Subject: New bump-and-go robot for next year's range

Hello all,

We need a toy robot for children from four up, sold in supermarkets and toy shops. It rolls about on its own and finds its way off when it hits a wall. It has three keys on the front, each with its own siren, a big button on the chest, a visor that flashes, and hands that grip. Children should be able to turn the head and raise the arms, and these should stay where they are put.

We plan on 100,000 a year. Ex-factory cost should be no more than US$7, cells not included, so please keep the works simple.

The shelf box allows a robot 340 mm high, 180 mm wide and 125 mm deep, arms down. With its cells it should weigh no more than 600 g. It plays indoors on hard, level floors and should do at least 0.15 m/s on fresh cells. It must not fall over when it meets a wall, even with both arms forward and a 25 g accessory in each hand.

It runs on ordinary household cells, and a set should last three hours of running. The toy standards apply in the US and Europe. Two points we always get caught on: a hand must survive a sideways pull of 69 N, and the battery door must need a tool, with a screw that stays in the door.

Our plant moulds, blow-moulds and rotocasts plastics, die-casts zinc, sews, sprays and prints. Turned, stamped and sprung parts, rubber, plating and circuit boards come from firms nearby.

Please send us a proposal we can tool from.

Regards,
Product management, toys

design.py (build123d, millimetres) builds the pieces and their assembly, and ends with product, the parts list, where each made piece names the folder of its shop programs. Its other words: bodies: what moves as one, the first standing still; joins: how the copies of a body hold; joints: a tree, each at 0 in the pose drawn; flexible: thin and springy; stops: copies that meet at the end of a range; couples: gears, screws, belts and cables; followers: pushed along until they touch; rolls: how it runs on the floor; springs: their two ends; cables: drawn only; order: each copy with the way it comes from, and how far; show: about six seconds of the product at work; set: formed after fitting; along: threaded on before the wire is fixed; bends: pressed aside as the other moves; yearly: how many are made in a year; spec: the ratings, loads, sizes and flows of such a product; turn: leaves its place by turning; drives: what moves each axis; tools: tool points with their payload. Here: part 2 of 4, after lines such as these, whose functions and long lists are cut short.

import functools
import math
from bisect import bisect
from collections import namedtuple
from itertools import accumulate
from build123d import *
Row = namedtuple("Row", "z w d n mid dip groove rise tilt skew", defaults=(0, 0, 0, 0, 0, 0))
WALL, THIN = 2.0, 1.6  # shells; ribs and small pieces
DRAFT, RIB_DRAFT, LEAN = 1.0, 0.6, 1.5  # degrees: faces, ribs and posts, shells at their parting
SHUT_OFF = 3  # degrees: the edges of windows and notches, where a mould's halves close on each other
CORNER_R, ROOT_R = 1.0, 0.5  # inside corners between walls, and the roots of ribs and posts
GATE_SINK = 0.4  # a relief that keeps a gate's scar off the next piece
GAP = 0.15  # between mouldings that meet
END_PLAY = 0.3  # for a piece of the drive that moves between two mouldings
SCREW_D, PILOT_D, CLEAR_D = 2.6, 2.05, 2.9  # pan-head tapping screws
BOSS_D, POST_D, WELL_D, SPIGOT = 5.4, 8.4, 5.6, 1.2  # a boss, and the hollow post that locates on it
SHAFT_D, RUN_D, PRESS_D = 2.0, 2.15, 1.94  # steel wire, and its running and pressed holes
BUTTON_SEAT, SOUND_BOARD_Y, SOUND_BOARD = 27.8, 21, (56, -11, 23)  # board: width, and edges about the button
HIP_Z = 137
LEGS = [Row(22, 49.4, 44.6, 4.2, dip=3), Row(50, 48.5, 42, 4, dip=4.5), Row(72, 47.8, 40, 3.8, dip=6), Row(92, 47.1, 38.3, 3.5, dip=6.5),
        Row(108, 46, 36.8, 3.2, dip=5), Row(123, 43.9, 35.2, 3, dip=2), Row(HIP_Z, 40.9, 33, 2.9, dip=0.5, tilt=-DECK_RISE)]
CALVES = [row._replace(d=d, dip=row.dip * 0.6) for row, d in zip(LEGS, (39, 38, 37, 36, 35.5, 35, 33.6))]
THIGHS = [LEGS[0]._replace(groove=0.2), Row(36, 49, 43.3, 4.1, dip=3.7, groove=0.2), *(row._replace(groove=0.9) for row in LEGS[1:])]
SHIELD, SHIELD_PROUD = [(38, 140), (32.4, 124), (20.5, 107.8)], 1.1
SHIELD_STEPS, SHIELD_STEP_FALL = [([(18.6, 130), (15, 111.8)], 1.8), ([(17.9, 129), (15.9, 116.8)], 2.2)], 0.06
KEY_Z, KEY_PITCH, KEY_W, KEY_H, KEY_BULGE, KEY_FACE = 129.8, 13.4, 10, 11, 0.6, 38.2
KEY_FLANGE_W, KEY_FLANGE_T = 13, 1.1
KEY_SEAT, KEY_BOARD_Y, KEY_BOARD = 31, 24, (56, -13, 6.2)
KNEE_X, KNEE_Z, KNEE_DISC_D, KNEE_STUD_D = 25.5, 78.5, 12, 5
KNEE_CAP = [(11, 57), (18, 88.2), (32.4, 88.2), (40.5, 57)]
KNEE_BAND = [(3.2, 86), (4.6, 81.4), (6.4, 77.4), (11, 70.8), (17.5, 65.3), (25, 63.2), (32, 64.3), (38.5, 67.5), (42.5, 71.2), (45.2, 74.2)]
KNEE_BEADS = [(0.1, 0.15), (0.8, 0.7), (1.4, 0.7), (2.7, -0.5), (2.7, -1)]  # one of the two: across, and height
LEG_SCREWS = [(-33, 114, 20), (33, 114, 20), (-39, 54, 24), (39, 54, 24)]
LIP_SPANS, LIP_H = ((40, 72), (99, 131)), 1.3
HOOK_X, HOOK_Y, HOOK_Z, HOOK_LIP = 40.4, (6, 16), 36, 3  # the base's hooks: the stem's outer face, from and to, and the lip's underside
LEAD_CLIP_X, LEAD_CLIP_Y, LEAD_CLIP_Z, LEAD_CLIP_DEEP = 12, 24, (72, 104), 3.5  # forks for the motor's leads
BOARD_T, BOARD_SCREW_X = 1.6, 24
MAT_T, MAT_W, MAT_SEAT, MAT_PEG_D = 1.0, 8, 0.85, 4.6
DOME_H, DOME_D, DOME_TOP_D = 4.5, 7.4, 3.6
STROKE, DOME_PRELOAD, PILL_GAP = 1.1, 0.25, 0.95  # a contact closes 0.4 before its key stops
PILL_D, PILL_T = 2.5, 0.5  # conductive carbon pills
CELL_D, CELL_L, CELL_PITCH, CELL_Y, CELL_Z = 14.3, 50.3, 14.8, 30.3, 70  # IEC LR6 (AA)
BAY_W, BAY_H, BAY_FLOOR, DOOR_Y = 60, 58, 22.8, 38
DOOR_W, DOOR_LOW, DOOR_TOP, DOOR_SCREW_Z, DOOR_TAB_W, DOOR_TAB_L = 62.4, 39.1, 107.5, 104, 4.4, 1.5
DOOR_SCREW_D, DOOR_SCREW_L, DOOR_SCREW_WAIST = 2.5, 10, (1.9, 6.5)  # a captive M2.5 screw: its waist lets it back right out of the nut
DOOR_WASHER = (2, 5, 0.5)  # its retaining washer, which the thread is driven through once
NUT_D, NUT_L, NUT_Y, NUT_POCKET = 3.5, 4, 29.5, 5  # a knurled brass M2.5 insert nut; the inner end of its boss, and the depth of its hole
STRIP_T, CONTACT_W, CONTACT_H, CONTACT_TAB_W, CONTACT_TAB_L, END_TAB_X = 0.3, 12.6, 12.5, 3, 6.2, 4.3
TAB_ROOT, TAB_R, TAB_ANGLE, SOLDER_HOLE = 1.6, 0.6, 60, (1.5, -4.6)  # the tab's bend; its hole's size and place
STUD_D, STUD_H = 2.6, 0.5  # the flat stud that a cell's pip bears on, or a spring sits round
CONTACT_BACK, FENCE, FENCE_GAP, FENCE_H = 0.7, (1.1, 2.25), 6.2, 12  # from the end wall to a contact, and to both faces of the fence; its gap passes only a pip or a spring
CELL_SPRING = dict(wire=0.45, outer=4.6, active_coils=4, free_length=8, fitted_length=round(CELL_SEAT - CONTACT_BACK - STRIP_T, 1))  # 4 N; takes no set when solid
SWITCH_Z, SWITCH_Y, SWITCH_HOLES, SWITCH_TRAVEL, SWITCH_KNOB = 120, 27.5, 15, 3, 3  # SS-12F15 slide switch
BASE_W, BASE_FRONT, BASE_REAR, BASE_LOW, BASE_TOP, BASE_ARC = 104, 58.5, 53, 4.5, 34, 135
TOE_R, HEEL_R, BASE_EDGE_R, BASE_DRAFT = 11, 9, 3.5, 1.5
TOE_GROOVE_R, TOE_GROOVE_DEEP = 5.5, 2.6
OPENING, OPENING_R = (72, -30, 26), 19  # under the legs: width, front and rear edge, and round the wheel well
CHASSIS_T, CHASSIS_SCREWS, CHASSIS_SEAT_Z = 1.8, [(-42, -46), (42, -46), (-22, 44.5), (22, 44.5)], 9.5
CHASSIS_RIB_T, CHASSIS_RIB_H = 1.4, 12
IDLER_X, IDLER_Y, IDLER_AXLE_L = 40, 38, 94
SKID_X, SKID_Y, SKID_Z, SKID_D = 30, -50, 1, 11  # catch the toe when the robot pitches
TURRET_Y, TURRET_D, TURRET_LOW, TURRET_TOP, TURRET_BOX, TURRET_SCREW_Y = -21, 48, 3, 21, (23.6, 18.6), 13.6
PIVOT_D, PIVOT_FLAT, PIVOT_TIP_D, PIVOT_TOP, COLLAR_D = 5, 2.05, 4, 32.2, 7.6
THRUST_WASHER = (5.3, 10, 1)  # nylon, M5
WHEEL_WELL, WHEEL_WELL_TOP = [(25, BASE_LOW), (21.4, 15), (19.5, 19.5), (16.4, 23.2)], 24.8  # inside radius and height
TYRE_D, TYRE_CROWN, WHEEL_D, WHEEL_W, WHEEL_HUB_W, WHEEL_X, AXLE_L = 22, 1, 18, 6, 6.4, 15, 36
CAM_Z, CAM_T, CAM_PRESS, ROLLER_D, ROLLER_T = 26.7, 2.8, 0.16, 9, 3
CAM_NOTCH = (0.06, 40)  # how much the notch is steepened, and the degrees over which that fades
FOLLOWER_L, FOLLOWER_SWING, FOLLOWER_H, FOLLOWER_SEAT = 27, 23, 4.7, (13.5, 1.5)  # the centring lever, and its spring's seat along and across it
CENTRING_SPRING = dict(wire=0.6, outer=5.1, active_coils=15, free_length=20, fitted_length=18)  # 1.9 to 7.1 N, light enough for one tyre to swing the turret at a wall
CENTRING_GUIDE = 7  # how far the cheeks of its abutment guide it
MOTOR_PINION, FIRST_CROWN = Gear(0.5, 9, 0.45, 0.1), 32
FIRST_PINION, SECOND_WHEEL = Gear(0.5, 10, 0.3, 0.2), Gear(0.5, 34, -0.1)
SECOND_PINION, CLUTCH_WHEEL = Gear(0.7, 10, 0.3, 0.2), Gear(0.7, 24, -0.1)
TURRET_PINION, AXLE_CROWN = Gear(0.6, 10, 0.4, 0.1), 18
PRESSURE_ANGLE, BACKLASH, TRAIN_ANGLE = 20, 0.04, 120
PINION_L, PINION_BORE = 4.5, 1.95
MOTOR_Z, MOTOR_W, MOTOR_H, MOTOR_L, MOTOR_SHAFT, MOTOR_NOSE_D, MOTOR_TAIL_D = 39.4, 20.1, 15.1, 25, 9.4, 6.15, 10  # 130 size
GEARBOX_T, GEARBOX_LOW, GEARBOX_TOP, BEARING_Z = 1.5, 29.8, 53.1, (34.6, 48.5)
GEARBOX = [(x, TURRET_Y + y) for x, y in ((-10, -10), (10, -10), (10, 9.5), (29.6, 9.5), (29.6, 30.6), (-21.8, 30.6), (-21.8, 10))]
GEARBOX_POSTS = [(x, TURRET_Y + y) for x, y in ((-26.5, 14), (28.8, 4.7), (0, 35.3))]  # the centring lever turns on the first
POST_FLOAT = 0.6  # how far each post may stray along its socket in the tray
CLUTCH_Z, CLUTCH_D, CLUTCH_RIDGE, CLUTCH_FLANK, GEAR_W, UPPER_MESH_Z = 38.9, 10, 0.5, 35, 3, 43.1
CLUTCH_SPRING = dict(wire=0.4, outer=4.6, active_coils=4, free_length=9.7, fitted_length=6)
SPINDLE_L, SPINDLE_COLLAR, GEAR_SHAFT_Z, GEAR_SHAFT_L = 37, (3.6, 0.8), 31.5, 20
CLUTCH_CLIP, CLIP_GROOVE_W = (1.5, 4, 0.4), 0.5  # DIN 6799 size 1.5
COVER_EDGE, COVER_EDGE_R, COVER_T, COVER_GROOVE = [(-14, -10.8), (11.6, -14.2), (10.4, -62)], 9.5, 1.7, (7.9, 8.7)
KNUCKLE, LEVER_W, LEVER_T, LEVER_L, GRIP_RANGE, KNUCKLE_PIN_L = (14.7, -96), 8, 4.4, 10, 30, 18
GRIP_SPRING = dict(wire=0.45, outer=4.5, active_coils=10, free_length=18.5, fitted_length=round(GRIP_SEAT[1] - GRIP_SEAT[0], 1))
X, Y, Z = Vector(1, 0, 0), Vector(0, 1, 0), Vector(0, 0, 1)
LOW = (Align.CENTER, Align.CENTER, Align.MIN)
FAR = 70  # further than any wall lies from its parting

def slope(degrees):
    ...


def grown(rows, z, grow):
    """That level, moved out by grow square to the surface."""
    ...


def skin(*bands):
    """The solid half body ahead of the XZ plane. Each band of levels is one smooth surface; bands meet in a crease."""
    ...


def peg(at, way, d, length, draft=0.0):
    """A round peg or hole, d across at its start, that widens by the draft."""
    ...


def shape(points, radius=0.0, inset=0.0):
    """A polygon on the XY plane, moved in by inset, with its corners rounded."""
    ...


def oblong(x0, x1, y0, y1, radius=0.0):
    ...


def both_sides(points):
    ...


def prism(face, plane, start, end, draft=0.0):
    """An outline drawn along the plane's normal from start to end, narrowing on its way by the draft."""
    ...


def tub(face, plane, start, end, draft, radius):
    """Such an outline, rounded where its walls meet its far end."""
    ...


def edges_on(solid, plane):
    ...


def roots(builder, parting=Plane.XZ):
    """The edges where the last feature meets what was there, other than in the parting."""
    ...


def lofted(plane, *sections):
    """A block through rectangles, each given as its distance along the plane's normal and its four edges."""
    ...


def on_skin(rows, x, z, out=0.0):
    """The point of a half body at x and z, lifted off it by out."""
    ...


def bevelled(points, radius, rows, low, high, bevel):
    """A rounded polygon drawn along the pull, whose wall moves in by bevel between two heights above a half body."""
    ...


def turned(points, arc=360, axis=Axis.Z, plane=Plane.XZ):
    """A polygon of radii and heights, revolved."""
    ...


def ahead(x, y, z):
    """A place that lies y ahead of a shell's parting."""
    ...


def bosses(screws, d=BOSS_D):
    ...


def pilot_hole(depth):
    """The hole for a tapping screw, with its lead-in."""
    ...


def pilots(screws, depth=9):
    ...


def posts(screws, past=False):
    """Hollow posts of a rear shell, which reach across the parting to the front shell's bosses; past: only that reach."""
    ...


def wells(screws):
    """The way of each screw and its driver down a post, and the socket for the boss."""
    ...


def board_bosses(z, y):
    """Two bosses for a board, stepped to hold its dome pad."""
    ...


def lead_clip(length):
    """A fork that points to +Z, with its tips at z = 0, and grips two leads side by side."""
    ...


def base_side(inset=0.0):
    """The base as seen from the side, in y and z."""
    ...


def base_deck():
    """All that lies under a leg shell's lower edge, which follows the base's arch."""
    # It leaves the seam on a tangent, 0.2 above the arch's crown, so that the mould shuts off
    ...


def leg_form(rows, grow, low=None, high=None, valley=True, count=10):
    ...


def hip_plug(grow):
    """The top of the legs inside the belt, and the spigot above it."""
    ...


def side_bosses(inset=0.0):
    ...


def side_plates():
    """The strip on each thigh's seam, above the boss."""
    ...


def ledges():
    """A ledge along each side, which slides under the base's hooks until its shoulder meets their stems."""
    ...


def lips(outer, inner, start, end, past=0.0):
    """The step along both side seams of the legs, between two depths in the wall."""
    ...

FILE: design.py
def skin_plane(x, z, along):
    """The plane across a line on the legs; its y is square to their surface."""
    at, along = on_skin(LEGS, x, z), along * 0.1
    way = (on_skin(LEGS, x + along.X, z + along.Y) - at).normalized()
    out = (on_skin(LEGS, x + 0.1, z) - at).cross(on_skin(LEGS, x, z + 0.1) - at)
    return Plane(at, x_dir=out.cross(way), z_dir=way)


def knee_beads():
    """Two beads round the foot of the thigh."""
    # At the side they sink into the leg short of the seam, so that the mould draws
    line, section = Edge.make_spline([Vector(p) for p in KNEE_BAND]), [*KNEE_BEADS, *((-a, h) for a, h in reversed(KNEE_BEADS))]
    spots = [(line @ (k / 15), line % (k / 15), max(0, k - 11, 3 - 2 * k) * 0.24) for k in range(16)]
    return Solid.make_loft([skin_plane(p.X, p.Y, way) * Wire.make_polygon([(a, h - sink) for a, h in section]) for p, way, sink in spots])


def knee_ornament():
    """One knee: two beads, and above them the cap with its disc and stud."""
    seat, disc, stud = skin_plane(KNEE_X, KNEE_Z, X), KNEE_DISC_D / 2, KNEE_STUD_D / 2
    button = turned([(0, -0.6), (disc + 1, -0.6), (disc - 0.8, 1.2), (stud + 1.2, 1.2), (stud + 0.5, 0.7), (stud - 0.6, 1.7), (stud - 1.2, 1.7), (stud - 1.7, 1.2), (0, 1.2)])
    shin = prism(shape([*((x, z + 1.2) for x, z in KNEE_BAND[2:-1]), (KNEE_BAND[-2][0], 50), (KNEE_BAND[2][0], 50)]), Plane.XZ, 0, FAR)
    cap = (bevelled(KNEE_CAP, 8, LEGS, -0.2, 0.8, 1) - shin) & leg_form(LEGS, 0.55, 55, 95, count=6)
    return [cap, Plane(seat.origin, z_dir=seat.y_dir) * button, knee_beads()]


def shield(inset=0.0):
    """The plate on the pelvis, which bridges the valley between the legs; inset: the room behind it."""
    rows = [row._replace(dip=0) for row in LEGS]
    sides = prism(shape(both_sides(SHIELD), 4, inset), Plane.XZ, 12, FAR, RIB_DRAFT) if inset else bevelled(both_sides(SHIELD), 6, rows, -0.1, SHIELD_PROUD + 0.2, 1.7)
    return sides & leg_form(LEGS, SHIELD_PROUD - inset, 100, HIP_Z - 0.1 - inset, False, 6)


def shield_steps():
    """Two steps under the keys, each of which runs out into the shield at its top."""
    rows = [row._replace(dip=0) for row in LEGS]
    layers = [skin([grown(rows, z, proud - (z - corners[1][1]) * SHIELD_STEP_FALL * k) for z in (108, 114, 120, 126, 132)]) for k, (corners, proud) in enumerate(SHIELD_STEPS, 1)]
    return [bevelled(both_sides(corners), 2, rows, proud - 0.8, proud + 0.1, 1) & layer for (corners, proud), layer in zip(SHIELD_STEPS, layers)]


def key_outline(grow=0.0):
    w, h = KEY_W / 2 + grow, KEY_H / 2 + grow
    with BuildSketch() as key:
        with BuildLine():
            for side in (-1, 1):
                ThreePointArc((side * w, -h), (side * (w + KEY_BULGE), 0), (side * w, h))
                Line((-w, side * h), (w, side * h))
        make_face()
        fillet(key.vertices(), max(0.8 + grow, 0.3))
    return key.face()


def make_legs_front():
    keys = [Plane.XZ.shift_origin((k * KEY_PITCH, 0, KEY_Z)) for k in (-1, 0, 1)]
    with BuildPart() as room:
        add([leg_form(THIGHS, -WALL, LEGS[0].z + 1, HIP_Z - WALL - 0.4), shield(WALL), hip_plug(-WALL), *side_bosses(WALL)])
        guide = prism(oblong(-1.5 * KEY_PITCH - 0.6, 1.5 * KEY_PITCH + 0.6, KEY_Z - 7.4, KEY_Z + 7.4), Plane.XZ, 40, KEY_SEAT, DRAFT)
        clips = [Plane(ahead(LEAD_CLIP_X, LEAD_CLIP_Y, z), x_dir=X, z_dir=Y) * lead_clip(20) for z in LEAD_CLIP_Z]
        add([*bosses(LEG_SCREWS), *ledges(), *clips, guide, *board_bosses(KEY_Z, KEY_BOARD_Y)], mode=Mode.SUBTRACT)
        add(prism(oblong(-1.5 * KEY_PITCH - 0.2, 1.5 * KEY_PITCH + 0.2, KEY_Z - 7, KEY_Z + KEY_H / 2 + 0.4), Plane.XZ, KEY_BOARD_Y + MAT_T, KEY_SEAT, RIB_DRAFT))
    with BuildPart() as legs:
        add([leg_form(THIGHS, 0, count=12), hip_plug(0), *side_bosses(), *side_plates()])
        add([shield(), *shield_steps()])
        for relief in knee_ornament():
            add([relief, relief.mirror(Plane.YZ)])
        add(room.part, mode=Mode.SUBTRACT)
        add(base_deck(), mode=Mode.SUBTRACT)
        add(lips(1.05, 1.9, 0, -LIP_H))
        add([prism(key_outline(0.25), plane, KEY_SEAT - 1, KEY_FACE + 2, RIB_DRAFT) for plane in keys], mode=Mode.SUBTRACT)
        screws = [(x, KEY_Z, KEY_BOARD_Y) for x in (-BOARD_SCREW_X, BOARD_SCREW_X)]
        add([*pilots(LEG_SCREWS), *pilots(screws, 7.2)], mode=Mode.SUBTRACT)
    return legs.part


BAY_LOW, BAY_TOP = CELL_Z - BAY_H / 2, CELL_Z + BAY_H / 2
CELL_X = [CELL_PITCH * (k - 1.5) for k in range(4)]
CELL_WAYS = (-1, 1, -1, 1)  # up or down, from minus to plus
CONTACTS = [(-CELL_PITCH, BAY_LOW, 1, 2), (CELL_PITCH, BAY_LOW, 1, 2), (0, BAY_TOP, -1, 2), (CELL_X[0], BAY_TOP, -1, 1), (CELL_X[3], BAY_TOP, -1, 1)]  # x, end wall, the way to the cells, and how many


def tab_x(cells):
    return END_TAB_X if cells == 1 else 0


def end_wall(x, z, way):
    """In the rear shell, which is turned about: y runs from an end wall of the bay toward the cells, and z up from the floor."""
    return Plane(ahead(-x, BAY_FLOOR, z), x_dir=X * way, z_dir=-Y)


def contact_seats():
    """Each contact stands between pads and a fence. The fence also keeps the flat end of a reversed cell off the plus stud."""
    half, seats = (CELL_PITCH - FENCE_GAP) / 2, []
    for z, way in ((BAY_LOW, 1), (BAY_TOP, -1)):
        for x in (k * CELL_PITCH for k in range(-2, 3)):
            seats.append(prism(oblong(-half, half, *FENCE), end_wall(x, z, way), -0.1, FENCE_H, RIB_DRAFT))
            if (x, z, way, 2) not in CONTACTS:
                seats.append(prism(oblong(-0.75, 0.75, -1, FENCE[0] + 0.5), end_wall(x, z, way), -0.1, FENCE_H, RIB_DRAFT))
        seats += [lofted(end_wall(x, z, way), (-0.1, -1, 1, -1, CONTACT_BACK), (FENCE_H - 1.5, -0.88, 0.88, -1, CONTACT_BACK - 0.1), (FENCE_H, -0.85, 0.85, -1, -0.3)) for x in CELL_X]
    return seats


def tab_slots():
    half = CONTACT_TAB_W / 2 + 0.05
    return [prism(oblong(-half, half, FENCE[0] - 1, FENCE[0]), end_wall(x + way * tab_x(cells), z, way), -THIN - 1, 0) for x, z, way, cells in CONTACTS]


def battery_bay():
    """The hollow for four cells and the door; plus and minus are sunk in its floor."""
    with BuildPart() as bay:
        add(tub(oblong(-BAY_W / 2 - 0.2, BAY_W / 2 + 0.2, BAY_LOW - 0.2, BAY_TOP + 0.2, CORNER_R), Plane.XZ, DOOR_Y + 0.5, BAY_FLOOR, RIB_DRAFT, CONTACT_BACK))
        add(contact_seats(), mode=Mode.SUBTRACT)
        add([prism(oblong(x - 0.7, x + 0.7, BAY_LOW + 8, BAY_TOP - 8), Plane.XZ, BAY_FLOOR - 0.1, BAY_FLOOR + 4, 2) for x in (-CELL_PITCH, 0, CELL_PITCH)], mode=Mode.SUBTRACT)
        add(prism(oblong(-DOOR_W / 2 - GAP, DOOR_W / 2 + GAP, DOOR_LOW - GAP, DOOR_TOP + GAP, 1.5), Plane.XZ, DOOR_Y, DOOR_Y + 3))
        with BuildSketch(Plane.XZ.offset(BAY_FLOOR)):
            for x, way in zip(CELL_X, CELL_WAYS):
                with Locations((-x, CELL_Z)), GridLocations(0, BAY_H / 2, 1, 2):
                    Rectangle(6, 1.2)
                with Locations((-x, CELL_Z + way * BAY_H / 4)):
                    Rectangle(1.2, 6)
        extrude(amount=-0.3)
    return bay.part


def nut_pocket():
    """The door's nut is pressed into this hot, from inside, until it is flush with the boss."""
    r = NUT_D / 2
    hole = turned([(0, -0.1), (r + 0.4, -0.1), (r, 0.3), (r - NUT_POCKET * slope(RIB_DRAFT), NUT_POCKET), (0, NUT_POCKET)])
    return Plane(ahead(0, NUT_Y, DOOR_SCREW_Z), z_dir=-Y) * hole


def door_pockets():
    """Under the rim of the bay, for the door's tabs."""
    return [prism(oblong(x - DOOR_TAB_W / 2 - 0.3, x + DOOR_TAB_W / 2 + 0.3, DOOR_LOW - DOOR_TAB_L - GATE_SINK, BAY_LOW + 0.5), Plane.XZ, DOOR_Y - 3, DOOR_Y + GAP) for x in (-CELL_PITCH, CELL_PITCH)]


def bay_housing(inset=0.0):
    return prism(oblong(-DOOR_W / 2 - 2 + inset, DOOR_W / 2 + 2 - inset, DOOR_LOW - 3.9 + inset, DOOR_TOP + 2.2 - inset, 3 - inset), Plane.XZ, 20, DOOR_Y + WALL - 2 * inset, RIB_DRAFT)


def make_legs_rear():
    lugs = [(side * SWITCH_HOLES / 2, SWITCH_Z, SWITCH_Y) for side in (-1, 1)]
    door = [(0, DOOR_SCREW_Z, NUT_Y)]
    box = tub(oblong(-BAY_W / 2 - 2.1, BAY_W / 2 + 2.1, BAY_LOW - 2, BAY_TOP + 2, CORNER_R + THIN), Plane.XZ, DOOR_Y + 2, BAY_FLOOR - THIN, RIB_DRAFT, CONTACT_BACK + THIN)
    with BuildPart() as recess:  # behind the door's rim
        add(bay_housing(WALL))
        add(box, mode=Mode.SUBTRACT)
        fillet(edges_on(recess.part, Plane.XZ.offset(DOOR_Y - WALL)), ROOT_R)
    with BuildPart() as room:
        add(leg_form(CALVES, -WALL, LEGS[0].z + 1, HIP_Z - WALL - 0.4))
        add(box, mode=Mode.SUBTRACT)
        fillet(roots(room), CORNER_R)
        add(posts(LEG_SCREWS), mode=Mode.SUBTRACT)
        fillet(roots(room), ROOT_R)
        add([recess.part, hip_plug(-WALL), *side_bosses(WALL)])
        add([*ledges(), *bosses(door, POST_D + 0.6), *bosses(lugs, 4.4)], mode=Mode.SUBTRACT)
    with BuildPart() as legs:
        add(leg_form(CALVES, 0, count=12))
        add(bay_housing())
        fillet(roots(legs), ROOT_R)
        add([hip_plug(0), *side_bosses(), *side_plates()])
        add(room.part, mode=Mode.SUBTRACT)
        add(base_deck(), mode=Mode.SUBTRACT)
        add(posts(LEG_SCREWS, past=True))
        add(lips(0.95, 3, -1, LIP_H + 0.1, past=0.3), mode=Mode.SUBTRACT)
        add([battery_bay(), *door_pockets()], mode=Mode.SUBTRACT)
        add(tab_slots(), mode=Mode.SUBTRACT)
        with BuildSketch(Plane.XZ.offset(SWITCH_Y)):
            with Locations((0, SWITCH_Z)):
                RectangleRounded(SWITCH_KNOB + SWITCH_TRAVEL + 1, SWITCH_KNOB + 1, 0.5)
        extrude(amount=10, mode=Mode.SUBTRACT)
        add([peg(ahead(x, y - 1, z), -Y, 1.6, 6.2) for x, z, y in lugs], mode=Mode.SUBTRACT)
        add([*wells(LEG_SCREWS), nut_pocket(), peg(ahead(0, NUT_Y + NUT_L, DOOR_SCREW_Z), -Y, CLEAR_D, 7, RIB_DRAFT)], mode=Mode.SUBTRACT)
        add(peg(ahead(0, DOOR_Y - DOOR_WASHER[2] - 0.1, DOOR_SCREW_Z), -Y, DOOR_WASHER[1] + 0.3, 2, DRAFT), mode=Mode.SUBTRACT)  # room for the screw's washer
    return legs.part


def make_battery_door():
    """Its outside faces +Z; y is the height about the cells' middle."""
    with BuildPart() as door:
        add(prism(oblong(-DOOR_W / 2, DOOR_W / 2, DOOR_LOW - CELL_Z, DOOR_TOP - CELL_Z, 1.4), Plane.XY, 0, WALL, DRAFT))
        with Locations(*((x, DOOR_LOW - CELL_Z - DOOR_TAB_L, 0) for x in (-CELL_PITCH, CELL_PITCH))):
            Box(DOOR_TAB_W, 5.4, 1.3, align=(Align.CENTER, Align.MIN, Align.MAX))
        with BuildSketch(Plane.XY.offset(WALL)):  # grip
            with Locations((0, 20)), GridLocations(0, 2.4, 1, 4):
                SlotOverall(18, 1.2)
        extrude(amount=-0.4, mode=Mode.SUBTRACT)
        with Locations((0, DOOR_SCREW_Z - CELL_Z)):
            Hole(DOOR_SCREW_D / 2 + 0.1)
    return door.part


def contact_blank(cells):
    """A battery contact in the flat: its plate, and the solder tab that goes through the bay's floor."""
    w, t = (CONTACT_W + (cells - 1) * CELL_PITCH) / 2, CONTACT_TAB_W / 2
    tab = [(tab_x(cells) - u, v) for u, v in both_sides([(t, 0), (t, 0.6 - CONTACT_TAB_L), (t - 0.6, -CONTACT_TAB_L)])]
    return [*tab, *both_sides([(w, 0), (w, CONTACT_H - 0.8), (w - 0.8, CONTACT_H)])]


def studs(cells):
    return [(CELL_PITCH * (k - (cells - 1) / 2), CELL_Y - BAY_FLOOR) for k in range(cells)]


def stamped_contact(cells):
    with BuildPart() as strip:
        with BuildSketch():
            add(shape(contact_blank(cells)))
            with Locations((tab_x(cells), SOLDER_HOLE[1])):
                Circle(SOLDER_HOLE[0] / 2, mode=Mode.SUBTRACT)
        extrude(amount=STRIP_T)
        for z, mode in ((STRIP_T, Mode.ADD), (0, Mode.SUBTRACT)):
            with Locations(*((x, y, z) for x, y in studs(cells))):
                Cone(STUD_D / 2 + STUD_H, STUD_D / 2, STUD_H, align=LOW, mode=mode)
    return strip.part


def contact(cells):
    """As fitted: the tab is bent over behind the bay's floor, and holds the contact in."""
    cut, hinge, x = Plane.XZ.offset(TAB_ROOT), Axis((0, -TAB_ROOT, STRIP_T + TAB_R), -X), tab_x(cells)
    stamped, allowance = stamped_contact(cells), math.radians(TAB_ANGLE) * (TAB_R + STRIP_T / 2)
    tab = stamped.split(cut.offset(allowance), Keep.TOP).translate(Y * allowance).rotate(hinge, TAB_ANGLE)
    with BuildPart() as strip:
        add(stamped.split(cut, Keep.BOTTOM))
        add([Solid.revolve(cut * oblong(x - CONTACT_TAB_W / 2, x + CONTACT_TAB_W / 2, 0, STRIP_T), TAB_ANGLE, hinge), tab])
    return strip.part


def make_end_contact():
    return contact(1)


def make_link_contact():
    return contact(2)


def make_key():
    """Along Z, from the face of its flange that lies on the shell."""
    face, board = KEY_FACE - KEY_SEAT, KEY_BOARD_Y - KEY_SEAT
    with BuildPart() as key:
        add(prism(key_outline(0.05), Plane.XY, 0, face, RIB_DRAFT))
        chamfer(key.edges().group_by(Axis.Z)[-1], 0.4)
        add(prism(oblong(-KEY_FLANGE_W / 2, KEY_FLANGE_W / 2, -KEY_H / 2 - 1, KEY_H / 2 + 0.1), Plane.XY, 0, -KEY_FLANGE_T))  # flange
        add([prism(oblong(-2, 2, y - 0.6, y + 0.6), Plane.XY, -1, board + STROKE, DRAFT) for y in (-KEY_H / 2 + 0.55, KEY_H / 2 - 0.55)])  # legs that stop on the board
        add(prism(key_outline(-1.2), Plane.XY, -KEY_FLANGE_T, face - THIN, RIB_DRAFT), mode=Mode.SUBTRACT)
        add(peg((0, 0, board + DOME_H - DOME_PRELOAD), Z, 2.4, face - 1 - board - DOME_H, RIB_DRAFT))  # stem
    return key.part


def dome_pad(places):
    """A silicone strip with a dome for each key. Each dome is moulded on to a carbon pill, which closes the contact under it."""
    stud = [(0, PILL_GAP + PILL_T), (PILL_D / 2, PILL_GAP + PILL_T), (PILL_D / 2, DOME_H - 1.8)]
    dome = turned([(DOME_D / 2 - 0.6, MAT_T), (DOME_D / 2 + 0.1, MAT_T), (DOME_TOP_D / 2, DOME_H - 1.5), (DOME_TOP_D / 2, DOME_H), (0, DOME_H), *stud])
    with BuildPart() as pad:
        with BuildSketch():
            SlotCenterToCenter(2 * BOARD_SCREW_X, MAT_W)
            with Locations((-BOARD_SCREW_X, 0), (BOARD_SCREW_X, 0)):
                Circle(MAT_PEG_D / 2, mode=Mode.SUBTRACT)
            with Locations(*((x, 0) for x in places)):
                Circle(DOME_D / 2 - 0.6, mode=Mode.SUBTRACT)
        extrude(amount=MAT_T)
        with Locations(*((x, 0) for x in places)):
            add(dome)
    return pad.part


def make_key_pad():
    return dome_pad((-KEY_PITCH, 0, KEY_PITCH))


def make_button_pad():
    return dome_pad((0,))


BOARD_CORNER = 3


def bare_board(width, low, high):
    with BuildPart() as board:
        with BuildSketch():
            with Locations((0, (low + high) / 2)):
                Rectangle(width, high - low)
        extrude(amount=BOARD_T)
        chamfer(board.edges().filter_by(Axis.Z), BOARD_CORNER)
        with Locations((-BOARD_SCREW_X, 0), (BOARD_SCREW_X, 0)):
            Hole(CLEAR_D / 2)
    return board.part


def make_sound_board():
    return bare_board(*SOUND_BOARD)


def make_key_board():
    return bare_board(*KEY_BOARD)


# ---------------------------------------------------------------- base
WHEEL_Z, IDLER_Z = TYRE_D / 2, WHEEL_D / 2
CRADLE = (IDLER_X + WHEEL_W / 2 + 0.4, IDLER_AXLE_L / 2 + 1.4)  # the idlers' axle bearings, from and to


def base_form(inset=0.0):
    """The base as one block: rounded along its sides, with the groove between the toes."""
    side = base_side(inset)
    half = BASE_W / 2 - inset
    with BuildPart() as form:
        add(prism(side, Plane.YZ, -FAR, FAR))
        add(prism(shape(both_sides([(half, BASE_LOW), (half - 40 * slope(BASE_DRAFT), BASE_LOW + 40)])), Plane.XZ, -FAR, FAR), mode=Mode.INTERSECT)
        fillet([e for e in form.edges() if abs(e.center().X) > half - 3 and e.center().Z > BASE_LOW + 1], BASE_EDGE_R - inset)
        crest = [e for e in base_side(TOE_GROOVE_DEEP - TOE_GROOVE_R).edges() if e.center().Y > BASE_LOW + 1]
        path = Plane.YZ * Wire(crest)
        tool = Solid.sweep(Plane(path @ 0, z_dir=path % 0) * Face(Wire.make_circle(TOE_GROOVE_R + inset)), path)
        add(tool.translate((0, 0, -0.3)), mode=Mode.SUBTRACT)
    return form.part


def base_opening():
    width, front, rear = OPENING
    low, high = BASE_TOP - 13, BASE_TOP + 1
    return prism(oblong(-width / 2, width / 2, front, rear, 5), Plane.XY, low, high, SHUT_OFF) + peg((0, TURRET_Y, low), Z, 2 * OPENING_R + 0.4, high - low, -SHUT_OFF)


def four_ways(solid):
    return [copy for side in (solid, solid.mirror(Plane.YZ)) for copy in (side, side.mirror(Plane.XZ))]


def hook_windows():
    """The windows in the deck through which the lips of its four hooks are moulded."""
    return four_ways(prism(oblong(HOOK_X, HOOK_X + HOOK_LIP + 0.3, HOOK_Y[0] - 0.3, HOOK_Y[1] + 0.3), Plane.XY, HOOK_Z, HOOK_Z - 7, -SHUT_OFF))


def make_base_cover():
    with BuildPart() as room:
        add(base_form(WALL))
        inside = WALL - BASE_W / 2
        add(prism(oblong(inside - GATE_SINK, inside + WALL, -4.5, 4.5, CORNER_R), Plane.XY, BASE_LOW, BASE_LOW + CHASSIS_T + 1.2, BASE_DRAFT))  # clears the chassis's gate
        add([peg((x, y, CHASSIS_SEAT_Z), Z, BOSS_D, 30, RIB_DRAFT) for x, y in CHASSIS_SCREWS], mode=Mode.SUBTRACT)
        rib = prism(oblong(CRADLE[0] + 0.4, CRADLE[0] + 2.6, IDLER_Y - 3.4, IDLER_Y + 3.4), Plane.XY, BASE_TOP, IDLER_Z, RIB_DRAFT)
        add([rib, rib.mirror(Plane.YZ)], mode=Mode.SUBTRACT)
    with BuildPart() as base:
        add(base_form())
        add(four_ways(prism(oblong(HOOK_X - WALL - 0.2, HOOK_X + HOOK_LIP, *HOOK_Y), Plane.XY, BASE_TOP - WALL, HOOK_Z + WALL, DRAFT)))  # hooks that the legs close on
        add([room.part, base_opening(), *hook_windows()], mode=Mode.SUBTRACT)
        add([Plane((x, y, CHASSIS_SEAT_Z), z_dir=Z) * pilot_hole(12.5) for x, y in CHASSIS_SCREWS], mode=Mode.SUBTRACT)
        add(peg((-IDLER_AXLE_L / 2 - 0.2, IDLER_Y, IDLER_Z), X, RUN_D, IDLER_AXLE_L + 0.4), mode=Mode.SUBTRACT)
    return base.part


def sunk_screws(places, low, top):
    """Turrets in a plate that sink its screws' heads, and their holes."""
    hole = turned([(0, low - 1), (WELL_D / 2 + 0.1, low - 1), (WELL_D / 2, top - THIN), (CLEAR_D / 2, top - THIN), (CLEAR_D / 2, top + 1), (0, top + 1)])
    return [peg((x, y, top), -Z, POST_D, top - low - 0.5, DRAFT) for x, y in places], [hole.translate((x, y, 0)) for x, y in places]


def wheel_well(grow=0.0):
    section = shape(both_sides(WHEEL_WELL), inset=-grow)
    section = section.fillet_2d(WALL + grow, section.vertices().group_by(Axis.Y)[-1]) & oblong(0, FAR, BASE_LOW, FAR)
    return Solid.revolve(Plane.XZ * section.face(), 360, Axis.Z).translate((0, TURRET_Y, 0))


def chassis_rib(x, y):
    """From the wheel well, which carries most of the weight, down to a screw."""
    way, low = Vector(x, y - TURRET_Y), BASE_LOW + CHASSIS_T - 0.5
    start, end = WHEEL_WELL[2][0] + 1, way.length - POST_D / 2 + 0.8
    side = prism(shape([(start, low), (end, low), (end, low + 1), (start, low + CHASSIS_RIB_H)]), Plane.XZ, -WALL, WALL)
    blade = prism(oblong(0, FAR, -CHASSIS_RIB_T / 2, CHASSIS_RIB_T / 2), Plane.XY, low, low + CHASSIS_RIB_H, RIB_DRAFT)
    return Plane((0, TURRET_Y, 0), x_dir=way, z_dir=Z) * (side & blade)


def chassis_web(start, end, top=WHEEL_WELL_TOP):
    """An upright web from the wheel well; the centring lever and its spring lie on these."""
    way = Vector(end) - Vector(start)
    return prism(oblong(0, way.length, -0.6, 0.6), Plane(start, x_dir=way, z_dir=Z), top, BASE_LOW + 1, -RIB_DRAFT)


def spring_abutment():
    """A channel that seats and guides the far end of the centring spring."""
    x, y, r = CENTRING_SEAT.X, CENTRING_SEAT.Y + CENTRING_SPRING["fitted_length"], CENTRING_SPRING["outer"] / 2
    channel = shape([(x + u, y + v) for u, v in both_sides([(r + 0.2, 0), (r + 0.4, -CENTRING_GUIDE), (r + 1.6, -CENTRING_GUIDE), (r + 1.6, 1.5)])])
    return [prism(channel, Plane.XY, GEARBOX_LOW - 0.3, BASE_LOW + 1, -RIB_DRAFT), chassis_web((x, TURRET_Y), (x, y + 1), GEARBOX_LOW - END_PLAY - 2 * r)]

def make_chassis():
    inset, top, lugs, land = WALL + 0.25, BASE_LOW + CHASSIS_T, MOTOR_Z - GEARBOX_T, TURRET_TOP + THRUST_WASHER[2]
    turrets, holes = sunk_screws(CHASSIS_SCREWS, BASE_LOW, CHASSIS_SEAT_Z)
    post = turned([(0, top - 0.5), (POST_D / 2 + 0.2, top - 0.5), (POST_D / 2, WHEEL_WELL_TOP), (BOSS_D / 2 + 0.14, WHEEL_WELL_TOP), (BOSS_D / 2, lugs), (0, lugs)])
    skid = turned([(0, SKID_Z), (1.5, SKID_Z), (SKID_D / 2, BASE_LOW), (0, BASE_LOW)])
    dish = turned([(0, SKID_Z + CHASSIS_T), (0.8, SKID_Z + CHASSIS_T), (SKID_D / 2 - 0.7, top), (0, top)])
    with BuildPart() as chassis:
        with BuildSketch(Plane.XY.offset(BASE_LOW)):
            add(oblong(-BASE_W / 2 + inset, BASE_W / 2 - inset, -BASE_FRONT + inset, BASE_REAR - inset, 2))
            with Locations((0, -BASE_FRONT + TOE_GROOVE_DEEP - TOE_GROOVE_R), (0, BASE_REAR - TOE_GROOVE_DEEP + TOE_GROOVE_R)):
                Circle(TOE_GROOVE_R + inset + 0.1, mode=Mode.SUBTRACT)
            with Locations((-IDLER_X, IDLER_Y), (IDLER_X, IDLER_Y)):
                RectangleRounded(WHEEL_HUB_W + 0.4, WHEEL_D + 0.6, 0.6, mode=Mode.SUBTRACT)
        extrude(amount=CHASSIS_T)
        add([wheel_well(THIN), *turrets, *(chassis_rib(x, y) for x, y in CHASSIS_SCREWS), *(post.translate((x, y, 0)) for x, y in GEARBOX_POSTS),
             *(chassis_web((0, TURRET_Y), at) for at in GEARBOX_POSTS), *spring_abutment()])
        plate = chassis.faces().filter_by(Plane.XY).filter_by_position(Axis.Z, top - 0.1, top + 0.1).sort_by(SortBy.AREA)[-1]
        fillet([edge for edge in roots(chassis) if edge in plate.edges()], ROOT_R)
        cradle = prism(oblong(*CRADLE, IDLER_Y - 2.1, IDLER_Y + 2.1), Plane.XY, top, IDLER_Z)
        add([cradle, cradle.mirror(Plane.YZ)])
        with Locations((-SKID_X, SKID_Y), (SKID_X, SKID_Y)):
            add(skid)
            add(dish, mode=Mode.SUBTRACT)
        add([wheel_well(), *holes, *(peg((x, y, WHEEL_WELL_TOP - WALL), -Z, BOSS_D - 0.4, WHEEL_WELL_TOP, RIB_DRAFT) for x, y in GEARBOX_POSTS)], mode=Mode.SUBTRACT)
        with Locations((0, TURRET_Y)):  # the turret's collar, which rests on its washer
            add(peg((0, 0, land), Z, COLLAR_D, CAM_Z - END_PLAY - land))
            add(turned([(0, land), (PIVOT_D / 2 + 0.45, land), (PIVOT_D / 2 + 0.15, land + 0.3), (PIVOT_D / 2 + 0.1, CAM_Z), (0, CAM_Z)]), mode=Mode.SUBTRACT)
        add([Plane((x, y, lugs), z_dir=-Z) * pilot_hole(lugs - WHEEL_WELL_TOP) for x, y in GEARBOX_POSTS], mode=Mode.SUBTRACT)
        add(peg((-IDLER_AXLE_L / 2 - 0.2, IDLER_Y, IDLER_Z), X, RUN_D, IDLER_AXLE_L + 0.4), mode=Mode.SUBTRACT)
    return chassis.part


# ---------------------------------------------------------------- turret and wheels
TURRET_FLOOR, TURRET_SEAT = TURRET_LOW + CHASSIS_T, TURRET_LOW + 4.2
TURRET_SCREWS = [(0, -TURRET_SCREW_Y), (0, TURRET_SCREW_Y)]


def pivot_flat(grow=0.0):
    """What is cut from the pivot to key the centring cam; the cam stops on its shoulder."""
    return prism(oblong(-PIVOT_D, PIVOT_D, PIVOT_FLAT + grow, PIVOT_D), Plane.XY, CAM_Z, PIVOT_TOP)


def make_turret():
    (w, d), roof = TURRET_BOX, TURRET_TOP - WALL
    with BuildPart() as turret:
        with BuildSketch(Plane.XY.offset(TURRET_TOP)):
            RectangleRounded(w, d, 2)
        extrude(amount=TURRET_FLOOR - TURRET_TOP, taper=RIB_DRAFT)
        with BuildSketch(Plane.XY.offset(TURRET_TOP)):
            SlotCenterToCenter(2 * TURRET_SCREW_Y, BOSS_D + 2, rotation=90)
        extrude(amount=-WALL)
        add([peg((x, y, TURRET_SEAT), Z, BOSS_D, roof - TURRET_SEAT, RIB_DRAFT) for x, y in TURRET_SCREWS])
        add(tub(oblong(-w / 2 + WALL, w / 2 - WALL, -d / 2 + WALL, d / 2 - WALL, CORNER_R + 0.2), Plane.XY, TURRET_FLOOR, roof, RIB_DRAFT, CORNER_R), mode=Mode.SUBTRACT)
        r, tip, step = PIVOT_D / 2, PIVOT_TIP_D / 2, CAM_Z + CAM_T + 0.1
        add(turned([(0, TURRET_TOP), (r + 0.06, TURRET_TOP), (r, CAM_Z), (r, step - 0.3), (r - 0.3, step), (tip, step), (tip, PIVOT_TOP - 0.3), (tip - 0.3, PIVOT_TOP), (0, PIVOT_TOP)]))
        add(pivot_flat(), mode=Mode.SUBTRACT)
        add([peg((0, 0, roof), Z, RUN_D, WALL), peg((0, 0, TURRET_TOP), Z, RUN_D, PIVOT_TOP, RIB_DRAFT)], mode=Mode.SUBTRACT)
        # the axle's bearings, open below for the cap's tongues
        add([peg((-w, 0, WHEEL_Z), X, RUN_D, 2 * w), prism(shape(both_sides([(RUN_D / 2, WHEEL_Z), (RUN_D / 2 + 0.15, TURRET_FLOOR)])), Plane.YZ, -w, w)], mode=Mode.SUBTRACT)
        add([pilot_hole(11).translate((x, y, TURRET_SEAT)) for x, y in TURRET_SCREWS], mode=Mode.SUBTRACT)
    return turret.part


def make_turret_cap():
    turrets, holes = sunk_screws(TURRET_SCREWS, TURRET_LOW, TURRET_SEAT)
    x = TURRET_BOX[0] / 2 - 1
    with BuildPart() as cap:
        with BuildSketch(Plane.XY.offset(TURRET_LOW)):
            Circle(TURRET_D / 2)
            with Locations((-WHEEL_X, 0), (WHEEL_X, 0)):
                RectangleRounded(WHEEL_W + 0.6, TYRE_D - 1.6, 0.6, mode=Mode.SUBTRACT)
        extrude(amount=CHASSIS_T)
        with BuildSketch(Plane.XY.offset(TURRET_FLOOR)):  # room for the crown wheel
            with Locations((-crown_gap(TURRET_PINION), 0)):
                RectangleRounded(3.6, 7.4, 0.5)
        extrude(amount=-0.8, mode=Mode.SUBTRACT)
        add(turrets)
        add([prism(oblong(side * x - 0.9, side * x + 0.9, -RUN_D / 2 - 0.05, RUN_D / 2 + 0.05), Plane.XY, TURRET_FLOOR, WHEEL_Z - RUN_D / 2, 1.5) for side in (-1, 1)])
        add(holes, mode=Mode.SUBTRACT)
    return cap.part


def bore(d, low, high):
    """A shaft's hole, with a lead-in at each end."""
    return turned([(0, low), (d / 2 + 0.3, low), (d / 2, low + 0.3), (d / 2, high - 0.3), (d / 2 + 0.3, high), (0, high)])


def wheel(hole):
    with BuildPart() as disc:
        Cylinder(WHEEL_D / 2, WHEEL_W)
        chamfer(disc.edges().filter_by(GeomType.CIRCLE), 0.5)
        with BuildSketch(Plane.XY.offset(0.7)) as pocket:
            Circle(WHEEL_D / 2 - 1.5)
            Circle(2.5, mode=Mode.SUBTRACT)
        mirror(extrude(pocket.sketch, amount=WHEEL_W, mode=Mode.SUBTRACT), about=Plane.XY, mode=Mode.SUBTRACT)
        Cylinder(2.5, WHEEL_HUB_W)
        add(bore(hole, -WHEEL_HUB_W / 2, WHEEL_HUB_W / 2), mode=Mode.SUBTRACT)
    return disc.part


def make_wheel():
    return wheel(RUN_D)


def make_driven_wheel():
    return wheel(PRESS_D)


def make_tyre():
    """Crowned, so that it scrubs little as the turret swings."""
    half, seat, edge = (WHEEL_W - 1) / 2, WHEEL_D / 2 - 0.4, TYRE_D / 2 - TYRE_CROWN
    with BuildPart() as tyre:
        with BuildSketch(Plane.XZ):
            with BuildLine():
                Polyline((edge, half), (seat, half), (seat, -half), (edge, -half))
                ThreePointArc((edge, -half), (TYRE_D / 2, 0), (edge, half))
            make_face()
        revolve(axis=Axis.Z)
    return tyre.part


# ---------------------------------------------------------------- centring cam and lever
FOLLOWER_PIVOT = Vector(*GEARBOX_POSTS[0], WHEEL_WELL_TOP)


def on_follower(along, across=0.0, lift=0.0):
    """A point on the underside of the centring lever, when it is lifted by that part of its swing."""
    return FOLLOWER_PIVOT + Vector(along, across).rotate(Axis.Z, FOLLOWER_SWING * (lift - 0.5))


CENTRING_SEAT = on_follower(*FOLLOWER_SEAT) + Z * FOLLOWER_H / 2


def roller_path(turn):
    """The roller's centre as the cam sees it. The lift slows as the spring's force grows, which keeps the torque nearly even."""
    share, fade = CAM_NOTCH
    work = (1 - share) * abs(turn) / 180 + share * (1 - math.exp(-abs(turn) / fade))
    at = on_follower(FOLLOWER_L, lift=math.sqrt(1 + 3 * work) - 1)
    return Vector(at.X, at.Y - TURRET_Y).rotate(Axis.Z, -turn)


def cam_flank(side):
    turns = [side * (0.1 + 177 * (k / 12) ** 1.3) for k in range(13)]
    return [roller_path(turn) + (roller_path(turn + 0.05) - roller_path(turn - 0.05)).normalized().cross(Z) * ROLLER_D / 2 for turn in turns]


def make_centring_cam():
    """A heart, in whose notch the roller lies when the turret points straight ahead."""
    right, left, notch = cam_flank(1), cam_flank(-1), roller_path(0) - Y * (ROLLER_D / 2 + 0.2)
    with BuildPart() as cam:
        with BuildSketch():
            with BuildLine():
                Spline(right)
                Line(right[-1], left[-1])
                Spline(left)
                ThreePointArc(left[0], notch, right[0])
            make_face()
        extrude(amount=CAM_T, dir=Z)
        add(bore(PIVOT_D - CAM_PRESS, 0, CAM_T) - pivot_flat(-CAM_PRESS / 2).translate((0, 0, -CAM_Z)), mode=Mode.SUBTRACT)
    return cam.part


def make_centring_lever():
    """Along X from its pivot. Its thin end reaches under the cam; the spring rocks on a ridge between two cheeks."""
    (x, y), half = FOLLOWER_SEAT, CENTRING_SPRING["outer"] / 2 + 0.2
    seat = [(x + u, y + v) for u, v in ((half + 0.7, 3), (half, -half * slope(FOLLOWER_SWING / 2)), (0, 0), (-half, -half * slope(FOLLOWER_SWING / 2)), (-half - 0.7, 3))]
    cheek = half + 1.8
    with BuildPart() as lever:
        with BuildSketch():
            SlotCenterPoint(((x + FOLLOWER_L) / 2, 0), (FOLLOWER_L, 0), 5.4)
        extrude(amount=THIN)
        add([peg((0, 0, 0), Z, POST_D + 0.4, FOLLOWER_H, -RIB_DRAFT), peg((FOLLOWER_L, 0, 0), Z, SHAFT_D, THIN + ROLLER_T)])
        add(prism(shape([(0, -1.8), (x + cheek, -1.8), (x + cheek, y + 2), (x - cheek, y + 2), (x - cheek, 1.2), (0, 1.2)]), Plane.XY, 0, FOLLOWER_H, RIB_DRAFT))
        add([prism(shape(seat), Plane.XY, 0, FOLLOWER_H, -RIB_DRAFT), peg((0, 0, 0), Z, BOSS_D + 0.5, FOLLOWER_H, -RIB_DRAFT)], mode=Mode.SUBTRACT)
    return lever.part


def make_centring_roller():
    with BuildPart() as roller:
        Cylinder(ROLLER_D / 2, ROLLER_T, align=LOW)
        add(bore(RUN_D, 0, ROLLER_T), mode=Mode.SUBTRACT)
    return roller.part


# ---------------------------------------------------------------- gears
def involute(angle):
    return math.tan(angle) - angle


def pitch_r(gear):
    return gear.module * gear.teeth / 2


def tip_r(gear):
    return pitch_r(gear) + gear.module * (1 + gear.shift - gear.trim)


def root_r(gear):
    return pitch_r(gear) - gear.module * (1.25 - gear.shift)


def half_tooth(gear, r):
    """Half the angle that a tooth takes up at radius r."""
    alpha = math.radians(PRESSURE_ANGLE)
    thick = gear.module * (math.pi / 2 + 2 * gear.shift * math.tan(alpha)) - BACKLASH
    return thick / (2 * pitch_r(gear)) + involute(alpha) - involute(math.acos(min(pitch_r(gear) * math.cos(alpha) / r, 1)))


def polar(r, angle, z=0.0):
    return Vector(r * math.cos(angle), r * math.sin(angle), z)


def teeth(gear):
    """A spur gear's outline, with a tooth on +X."""
    root, tip, pitch = root_r(gear), tip_r(gear), 2 * math.pi / gear.teeth
    base = pitch_r(gear) * math.cos(math.radians(PRESSURE_ANGLE))
    start = base if base > root + 0.05 else root
    edges = []
    for k in range(gear.teeth):
        rise, fall = ([polar(r, k * pitch + side * half_tooth(gear, r)) for r in (root, start, (start + tip) / 2, tip)] for side in (-1, 1))
        edges += [Edge.make_three_point_arc(*flank[1:]) for flank in (rise, fall)] + [Edge.make_line(*flank[:2]) for flank in (rise, fall) if start > root]
        edges += [Edge.make_line(rise[3], fall[3]), Edge.make_line(fall[0], polar(root, (k + 1) * pitch - half_tooth(gear, root)))]
    return Face(Wire(edges))


def centres(a, b):
    return pitch_r(a) + pitch_r(b) + a.module * (a.shift + b.shift)


CROWN_T, CROWN_BAND, CROWN_PLAY, CROWN_TIP = 1.4, (0, 0.65, 1.3), 0.16, 0.24  # the band of the teeth runs outward from the pitch circle


def crown_teeth(count, pinion):
    """The teeth of a crown wheel, up from z = 0, for a pinion whose axis lies crown_gap() above that; a gap lies on +X."""
    def section(r):
        rolling, pitch = r * pinion.teeth / count, 2 * math.pi * r / count
        flank = math.tan(math.acos(pitch_r(pinion) * math.cos(math.radians(PRESSURE_ANGLE)) / rolling))
        root = (pitch - 2 * rolling * half_tooth(pinion, rolling) - CROWN_PLAY) / 2 + (crown_gap(pinion) - rolling) * flank
        high = min(full, (root - CROWN_TIP / 2) / flank)  # lower at the rim, where the tooth would come to a point
        return Wire.make_polygon([(r, -root, 0), (r, root, 0), (r, root - high * flank, high), (r, high * flank - root, high)])

    full = crown_gap(pinion) - pitch_r(pinion) + (1 - pinion.shift) * pinion.module
    tooth = Solid.make_loft([section(count * pinion.module / 2 + out) for out in CROWN_BAND], ruled=True)
    return [tooth.rotate(Axis.Z, 360 * (k + 0.5) / count) for k in range(count)]


def crown_gap(pinion):
    return tip_r(pinion) + 0.12


def crown_r(count, pinion):
    return count * pinion.module / 2 + CROWN_BAND[-1] + 0.1


CROWN_Z = MOTOR_Z - crown_gap(MOTOR_PINION)
SPINDLE = Vector(0, TURRET_Y)
SECOND_SHAFT = SPINDLE + polar(centres(SECOND_PINION, CLUTCH_WHEEL), math.radians(TRAIN_ANGLE))
FIRST_SHAFT = SECOND_SHAFT + polar(centres(FIRST_PINION, SECOND_WHEEL), math.radians(TRAIN_ANGLE))
MOTOR_PINION_X = FIRST_SHAFT.X + FIRST_CROWN * MOTOR_PINION.module / 2 - 1.5
MOTOR_X = MOTOR_PINION_X + MOTOR_SHAFT
FIRST_GEAR_TOP = UPPER_MESH_Z + GEAR_W + 0.3


def make_first_gear():
    """Crown and pinion in one, from the root of the crown's teeth."""
    low, top = UPPER_MESH_Z - CROWN_Z - 0.8, FIRST_GEAR_TOP - CROWN_Z
    with BuildPart() as gear:
        with BuildSketch():
            Circle(crown_r(FIRST_CROWN, MOTOR_PINION))
        extrude(amount=-CROWN_T)
        add(crown_teeth(FIRST_CROWN, MOTOR_PINION))
        add(peg((0, 0, low), -Z, 2 * tip_r(FIRST_PINION) + 0.1, low, DRAFT))
        add(prism(teeth(FIRST_PINION), Plane.XY, low, top))
        add(bore(PRESS_D, -CROWN_T, top), mode=Mode.SUBTRACT)
    return gear.part


def make_second_gear():
    """Wheel above, pinion below, from the face between them."""
    low = CLUTCH_Z - 0.3 - UPPER_MESH_Z
    with BuildPart() as gear:
        add(prism(teeth(SECOND_WHEEL), Plane.XY, 0, GEAR_W))
        add(prism(teeth(SECOND_PINION), Plane.XY, low, 0))
        with BuildSketch(Plane.XY.offset(GEAR_W)):
            Circle(root_r(SECOND_WHEEL) - 1.4)
            Circle(2.4, mode=Mode.SUBTRACT)
        extrude(amount=-1.4, mode=Mode.SUBTRACT)
        add(bore(PRESS_D, low, GEAR_W), mode=Mode.SUBTRACT)
    return gear.part


def clutch_ridges(grow=0.0):
    """Four ridges, which ride out of their grooves against 3.7 N of spring at about 0.022 N m."""
    section = both_sides([(0.35 + (CLUTCH_RIDGE + 0.1) / slope(CLUTCH_FLANK), -0.1), (0.35, CLUTCH_RIDGE)])
    ridge = prism(shape(section, inset=-grow), Plane.YZ, 2.2 - 5 * grow, CLUTCH_D / 2 - 0.4 + 5 * grow)
    return [ridge.rotate(Axis.Z, 90 * k) for k in range(4)]


SPRING_SINK = 0.6


def make_clutch_gear():
    with BuildPart() as gear:
        add(prism(teeth(CLUTCH_WHEEL), Plane.XY, 0, GEAR_W))
        with Locations((0, 0, GEAR_W - SPRING_SINK)):
            Cylinder(CLUTCH_SPRING["outer"] / 2 + 0.2, 1, align=LOW, mode=Mode.SUBTRACT)
        add([*clutch_ridges(0.02), bore(RUN_D, 0, GEAR_W - SPRING_SINK)], mode=Mode.SUBTRACT)
    return gear.part


def make_clutch_disc():
    """It is pressed home on the spindle's collar."""
    low = BEARING_Z[0] + SPINDLE_COLLAR[1] - CLUTCH_Z
    with BuildPart() as disc:
        add(turned([(0, low), (2.3, low), (2.4, -1.4), (CLUTCH_D / 2, -1.4), (CLUTCH_D / 2, 0), (0, 0)]))
        add(clutch_ridges())
        add(bore(PRESS_D, low, 0), mode=Mode.SUBTRACT)
    return disc.part


def make_axle_crown():
    """From the root of its teeth; the hub runs back to the turret's wall, which takes their thrust."""
    low, r = crown_gap(TURRET_PINION) - TURRET_BOX[0] / 2 + WALL + 0.1, crown_r(AXLE_CROWN, TURRET_PINION)
    with BuildPart() as gear:
        add(turned([(0, low), (2.3, low), (2.4, -CROWN_T), (r, -CROWN_T), (r, 0), (0, 0)]))
        add(crown_teeth(AXLE_CROWN, TURRET_PINION))
        add(bore(PRESS_D, low, 0), mode=Mode.SUBTRACT)
    return gear.part


def plain_pinion(gear):
    with BuildPart() as pinion:
        add(prism(teeth(gear), Plane.XY, 0, PINION_L))
        Hole(PINION_BORE / 2)
    return pinion.part


def make_motor_pinion():
    return plain_pinion(MOTOR_PINION)


def make_turret_pinion():
    return plain_pinion(TURRET_PINION)


SHAFT_CHAMFER = 0.25
SPINDLE_Z = TURRET_TOP - WALL - END_PLAY - 0.1 - PINION_L  # its pinion is pressed on flush with this end
CLUTCH_SPRING_Z = CLUTCH_Z + GEAR_W - SPRING_SINK
WASHER_Z = CLUTCH_SPRING_Z + CLUTCH_SPRING["fitted_length"]
CLIP_Z = WASHER_Z + 0.3
CLIP_GROOVE_Z = CLIP_Z + CLUTCH_CLIP[2] - CLIP_GROOVE_W


def shaft(length):
    with BuildPart() as wire:
        Cylinder(SHAFT_D / 2, length, align=LOW)
        chamfer(wire.edges().filter_by(GeomType.CIRCLE), SHAFT_CHAMFER)
    return wire.part


def make_gear_shaft():
    return shaft(GEAR_SHAFT_L)


def make_drive_axle():
    return shaft(AXLE_L)


def make_idler_axle():
    return shaft(IDLER_AXLE_L)


def make_knuckle_pin():
    return shaft(KNUCKLE_PIN_L)


def make_spindle():
    with BuildPart() as spindle:
        add(shaft(SPINDLE_L))
        with Locations((0, 0, BEARING_Z[0] - SPINDLE_Z)):  # the collar rests on the tray and carries the clutch disc
            Cylinder(SPINDLE_COLLAR[0] / 2, SPINDLE_COLLAR[1], align=LOW)
        with BuildSketch(Plane.XY.offset(CLIP_GROOVE_Z - SPINDLE_Z)):
            Circle(SHAFT_D)
            Circle(CLUTCH_CLIP[0] / 2, mode=Mode.SUBTRACT)
        extrude(amount=CLIP_GROOVE_W, mode=Mode.SUBTRACT)
    return spindle.part


def coil(outer, wire, fitted_length, **_):
    with BuildPart() as spring:
        Cylinder(outer / 2, fitted_length, align=LOW)
        Hole(outer / 2 - wire)
    return spring.part


def make_clutch_spring():
    return coil(**CLUTCH_SPRING)


def make_centring_spring():
    return coil(**CENTRING_SPRING)


def make_cell_spring():
    return coil(**CELL_SPRING)


def make_grip_spring():
    return coil(**GRIP_SPRING)


# ---------------------------------------------------------------- gearbox
def gearbox_half(end):
    """A tray from the split at the motor's axis to its floor at height end, with its lugs and the motor's cradle."""
    way = 1 if end > MOTOR_Z else -1
    floor, y = end - way * GEARBOX_T, FIRST_SHAFT.Y
    with BuildPart() as half:
        add(tub(shape(GEARBOX, 1 + GEARBOX_T, -GEARBOX_T), Plane.XY, MOTOR_Z, end, RIB_DRAFT, GEARBOX_T + ROOT_R))
        with BuildSketch(Plane.XY.offset(MOTOR_Z)):
            with Locations(*GEARBOX_POSTS):
                Circle(POST_D / 2 + 0.2)
        extrude(amount=way * GEARBOX_T)
        add(tub(shape(GEARBOX, 1), Plane.XY, MOTOR_Z, floor, RIB_DRAFT, GEARBOX_T / 2), mode=Mode.SUBTRACT)
        add(prism(oblong(MOTOR_X - 1.6, MOTOR_X - 0.05, y - 6, y + 6), Plane.XY, floor, MOTOR_Z, RIB_DRAFT))
        add([prism(oblong(x - 0.6, x + 0.6, y - 3, y + 3), Plane.XY, floor, MOTOR_Z + way * MOTOR_H / 2, RIB_DRAFT) for x in (MOTOR_X + 4, MOTOR_X + 16)])
        add([peg((MOTOR_X - 3, y, MOTOR_Z), X, MOTOR_NOSE_D + 0.1, 4), peg((MOTOR_X + MOTOR_L, y, MOTOR_Z), X, MOTOR_TAIL_D + 0.1, 4)], mode=Mode.SUBTRACT)
        with Locations(*((x, y, MOTOR_Z) for x, y in GEARBOX_POSTS)):
            Hole(CLEAR_D / 2)
    return half.part


def shaft_hole(at, mouth, end, d=RUN_D):
    way, depth = Z if end > mouth else -Z, abs(end - mouth)
    return Plane((at.X, at.Y, mouth), z_dir=way) * turned([(0, -0.1), (d / 2 + 0.4, -0.1), (d / 2, 0.3), (d / 2, depth), (0, depth)])


def post_socket(x, y, mouth, depth):
    """A slot with a lead-in, which points at the spindle. Three of them centre the tray on the turret, however the two mouldings shrink."""
    with BuildPart() as socket:
        for z, width in ((-0.1, BOSS_D + 0.95), (0.3, BOSS_D + 0.15), (depth, BOSS_D + 0.15)):
            with BuildSketch(Plane((x, y, mouth + z), x_dir=Vector(x, y) - SPINDLE, z_dir=Z)):
                SlotCenterToCenter(POST_FLOAT, width)
        loft(ruled=True)
    return socket.part


def make_gearbox_tray():
    """The first gear lies on its boss, which sets the depth of its mesh; its shaft floats."""
    floor, lugs = GEARBOX_LOW + GEARBOX_T, MOTOR_Z - GEARBOX_T
    seats = ((FIRST_SHAFT, 4.8, CROWN_Z - CROWN_T, GEAR_SHAFT_Z - 0.4), (SECOND_SHAFT, 4.8, BEARING_Z[0], GEAR_SHAFT_Z - 0.05), (SPINDLE, PIVOT_TIP_D + 3, BEARING_Z[0], floor))
    with BuildPart() as tray:
        add(gearbox_half(GEARBOX_LOW))
        add([peg((at.X, at.Y, top), -Z, d, top - floor + 0.1, DRAFT) for at, d, top, end in seats])
        add([peg((x, y, lugs), -Z, POST_D + 0.4, SPIGOT + 0.3) for x, y in GEARBOX_POSTS])  # sockets for the chassis's posts
        add([post_socket(x, y, lugs - SPIGOT - 0.3, SPIGOT + 0.3) for x, y in GEARBOX_POSTS], mode=Mode.SUBTRACT)
        add([shaft_hole(at, top, end) for at, d, top, end in seats], mode=Mode.SUBTRACT)
        add(shaft_hole(SPINDLE, GEARBOX_LOW, PIVOT_TOP + 0.3, PIVOT_TIP_D + GAP), mode=Mode.SUBTRACT)  # the turret's upper bearing
    return tray.part


MOTOR_TAGS = (22, 4.5)  # along the motor, and to each side


def make_gearbox_lid():
    roof = GEARBOX_TOP - GEARBOX_T
    seats = ((FIRST_SHAFT, FIRST_GEAR_TOP + END_PLAY, roof + END_PLAY), (SECOND_SHAFT, BEARING_Z[1], roof + END_PLAY), (SPINDLE, BEARING_Z[1], roof))
    with BuildPart() as lid:
        add(gearbox_half(GEARBOX_TOP))
        add([peg((at.X, at.Y, low), Z, 4.8, roof - low + 0.1, DRAFT) for at, low, end in seats])
        add([shaft_hole(*seat) for seat in seats], mode=Mode.SUBTRACT)
        with BuildSketch(Plane.XY.offset(roof)):  # window for the motor's leads
            with Locations((MOTOR_X + MOTOR_TAGS[0] - 0.5, FIRST_SHAFT.Y)):
                RectangleRounded(5.5, 14, 1.5)
        extrude(amount=GEARBOX_T, mode=Mode.SUBTRACT)
    return lid.part


# ---------------------------------------------------------------- arms
def arm_rows(table, side):
    """The levels of an arm's outer (1) or inner (-1) half."""
    return [Row(z, w, *(sizes[:2] if side > 0 else sizes[2:]), mid, skew=skew) for z, w, mid, skew, *sizes in table]


def sideways(solid, side):
    """A half body turned to stand out along +X or -X."""
    solid = solid.rotate(Axis.Z, 90)
    return solid if side > 0 else solid.mirror(Plane.YZ)


def under_cover(inset=0.0):
    """What the shoulder cover leaves bare."""
    face = shape([*COVER_EDGE, (COVER_EDGE[2][0], -120), (COVER_EDGE[0][0], -120)], inset=inset)
    corner = face.vertices().sort_by_distance(COVER_EDGE[1] + (0,))[0]
    return prism(face.fillet_2d(COVER_EDGE_R - inset, [corner]), Plane.XZ, -FAR / 2, FAR / 2)
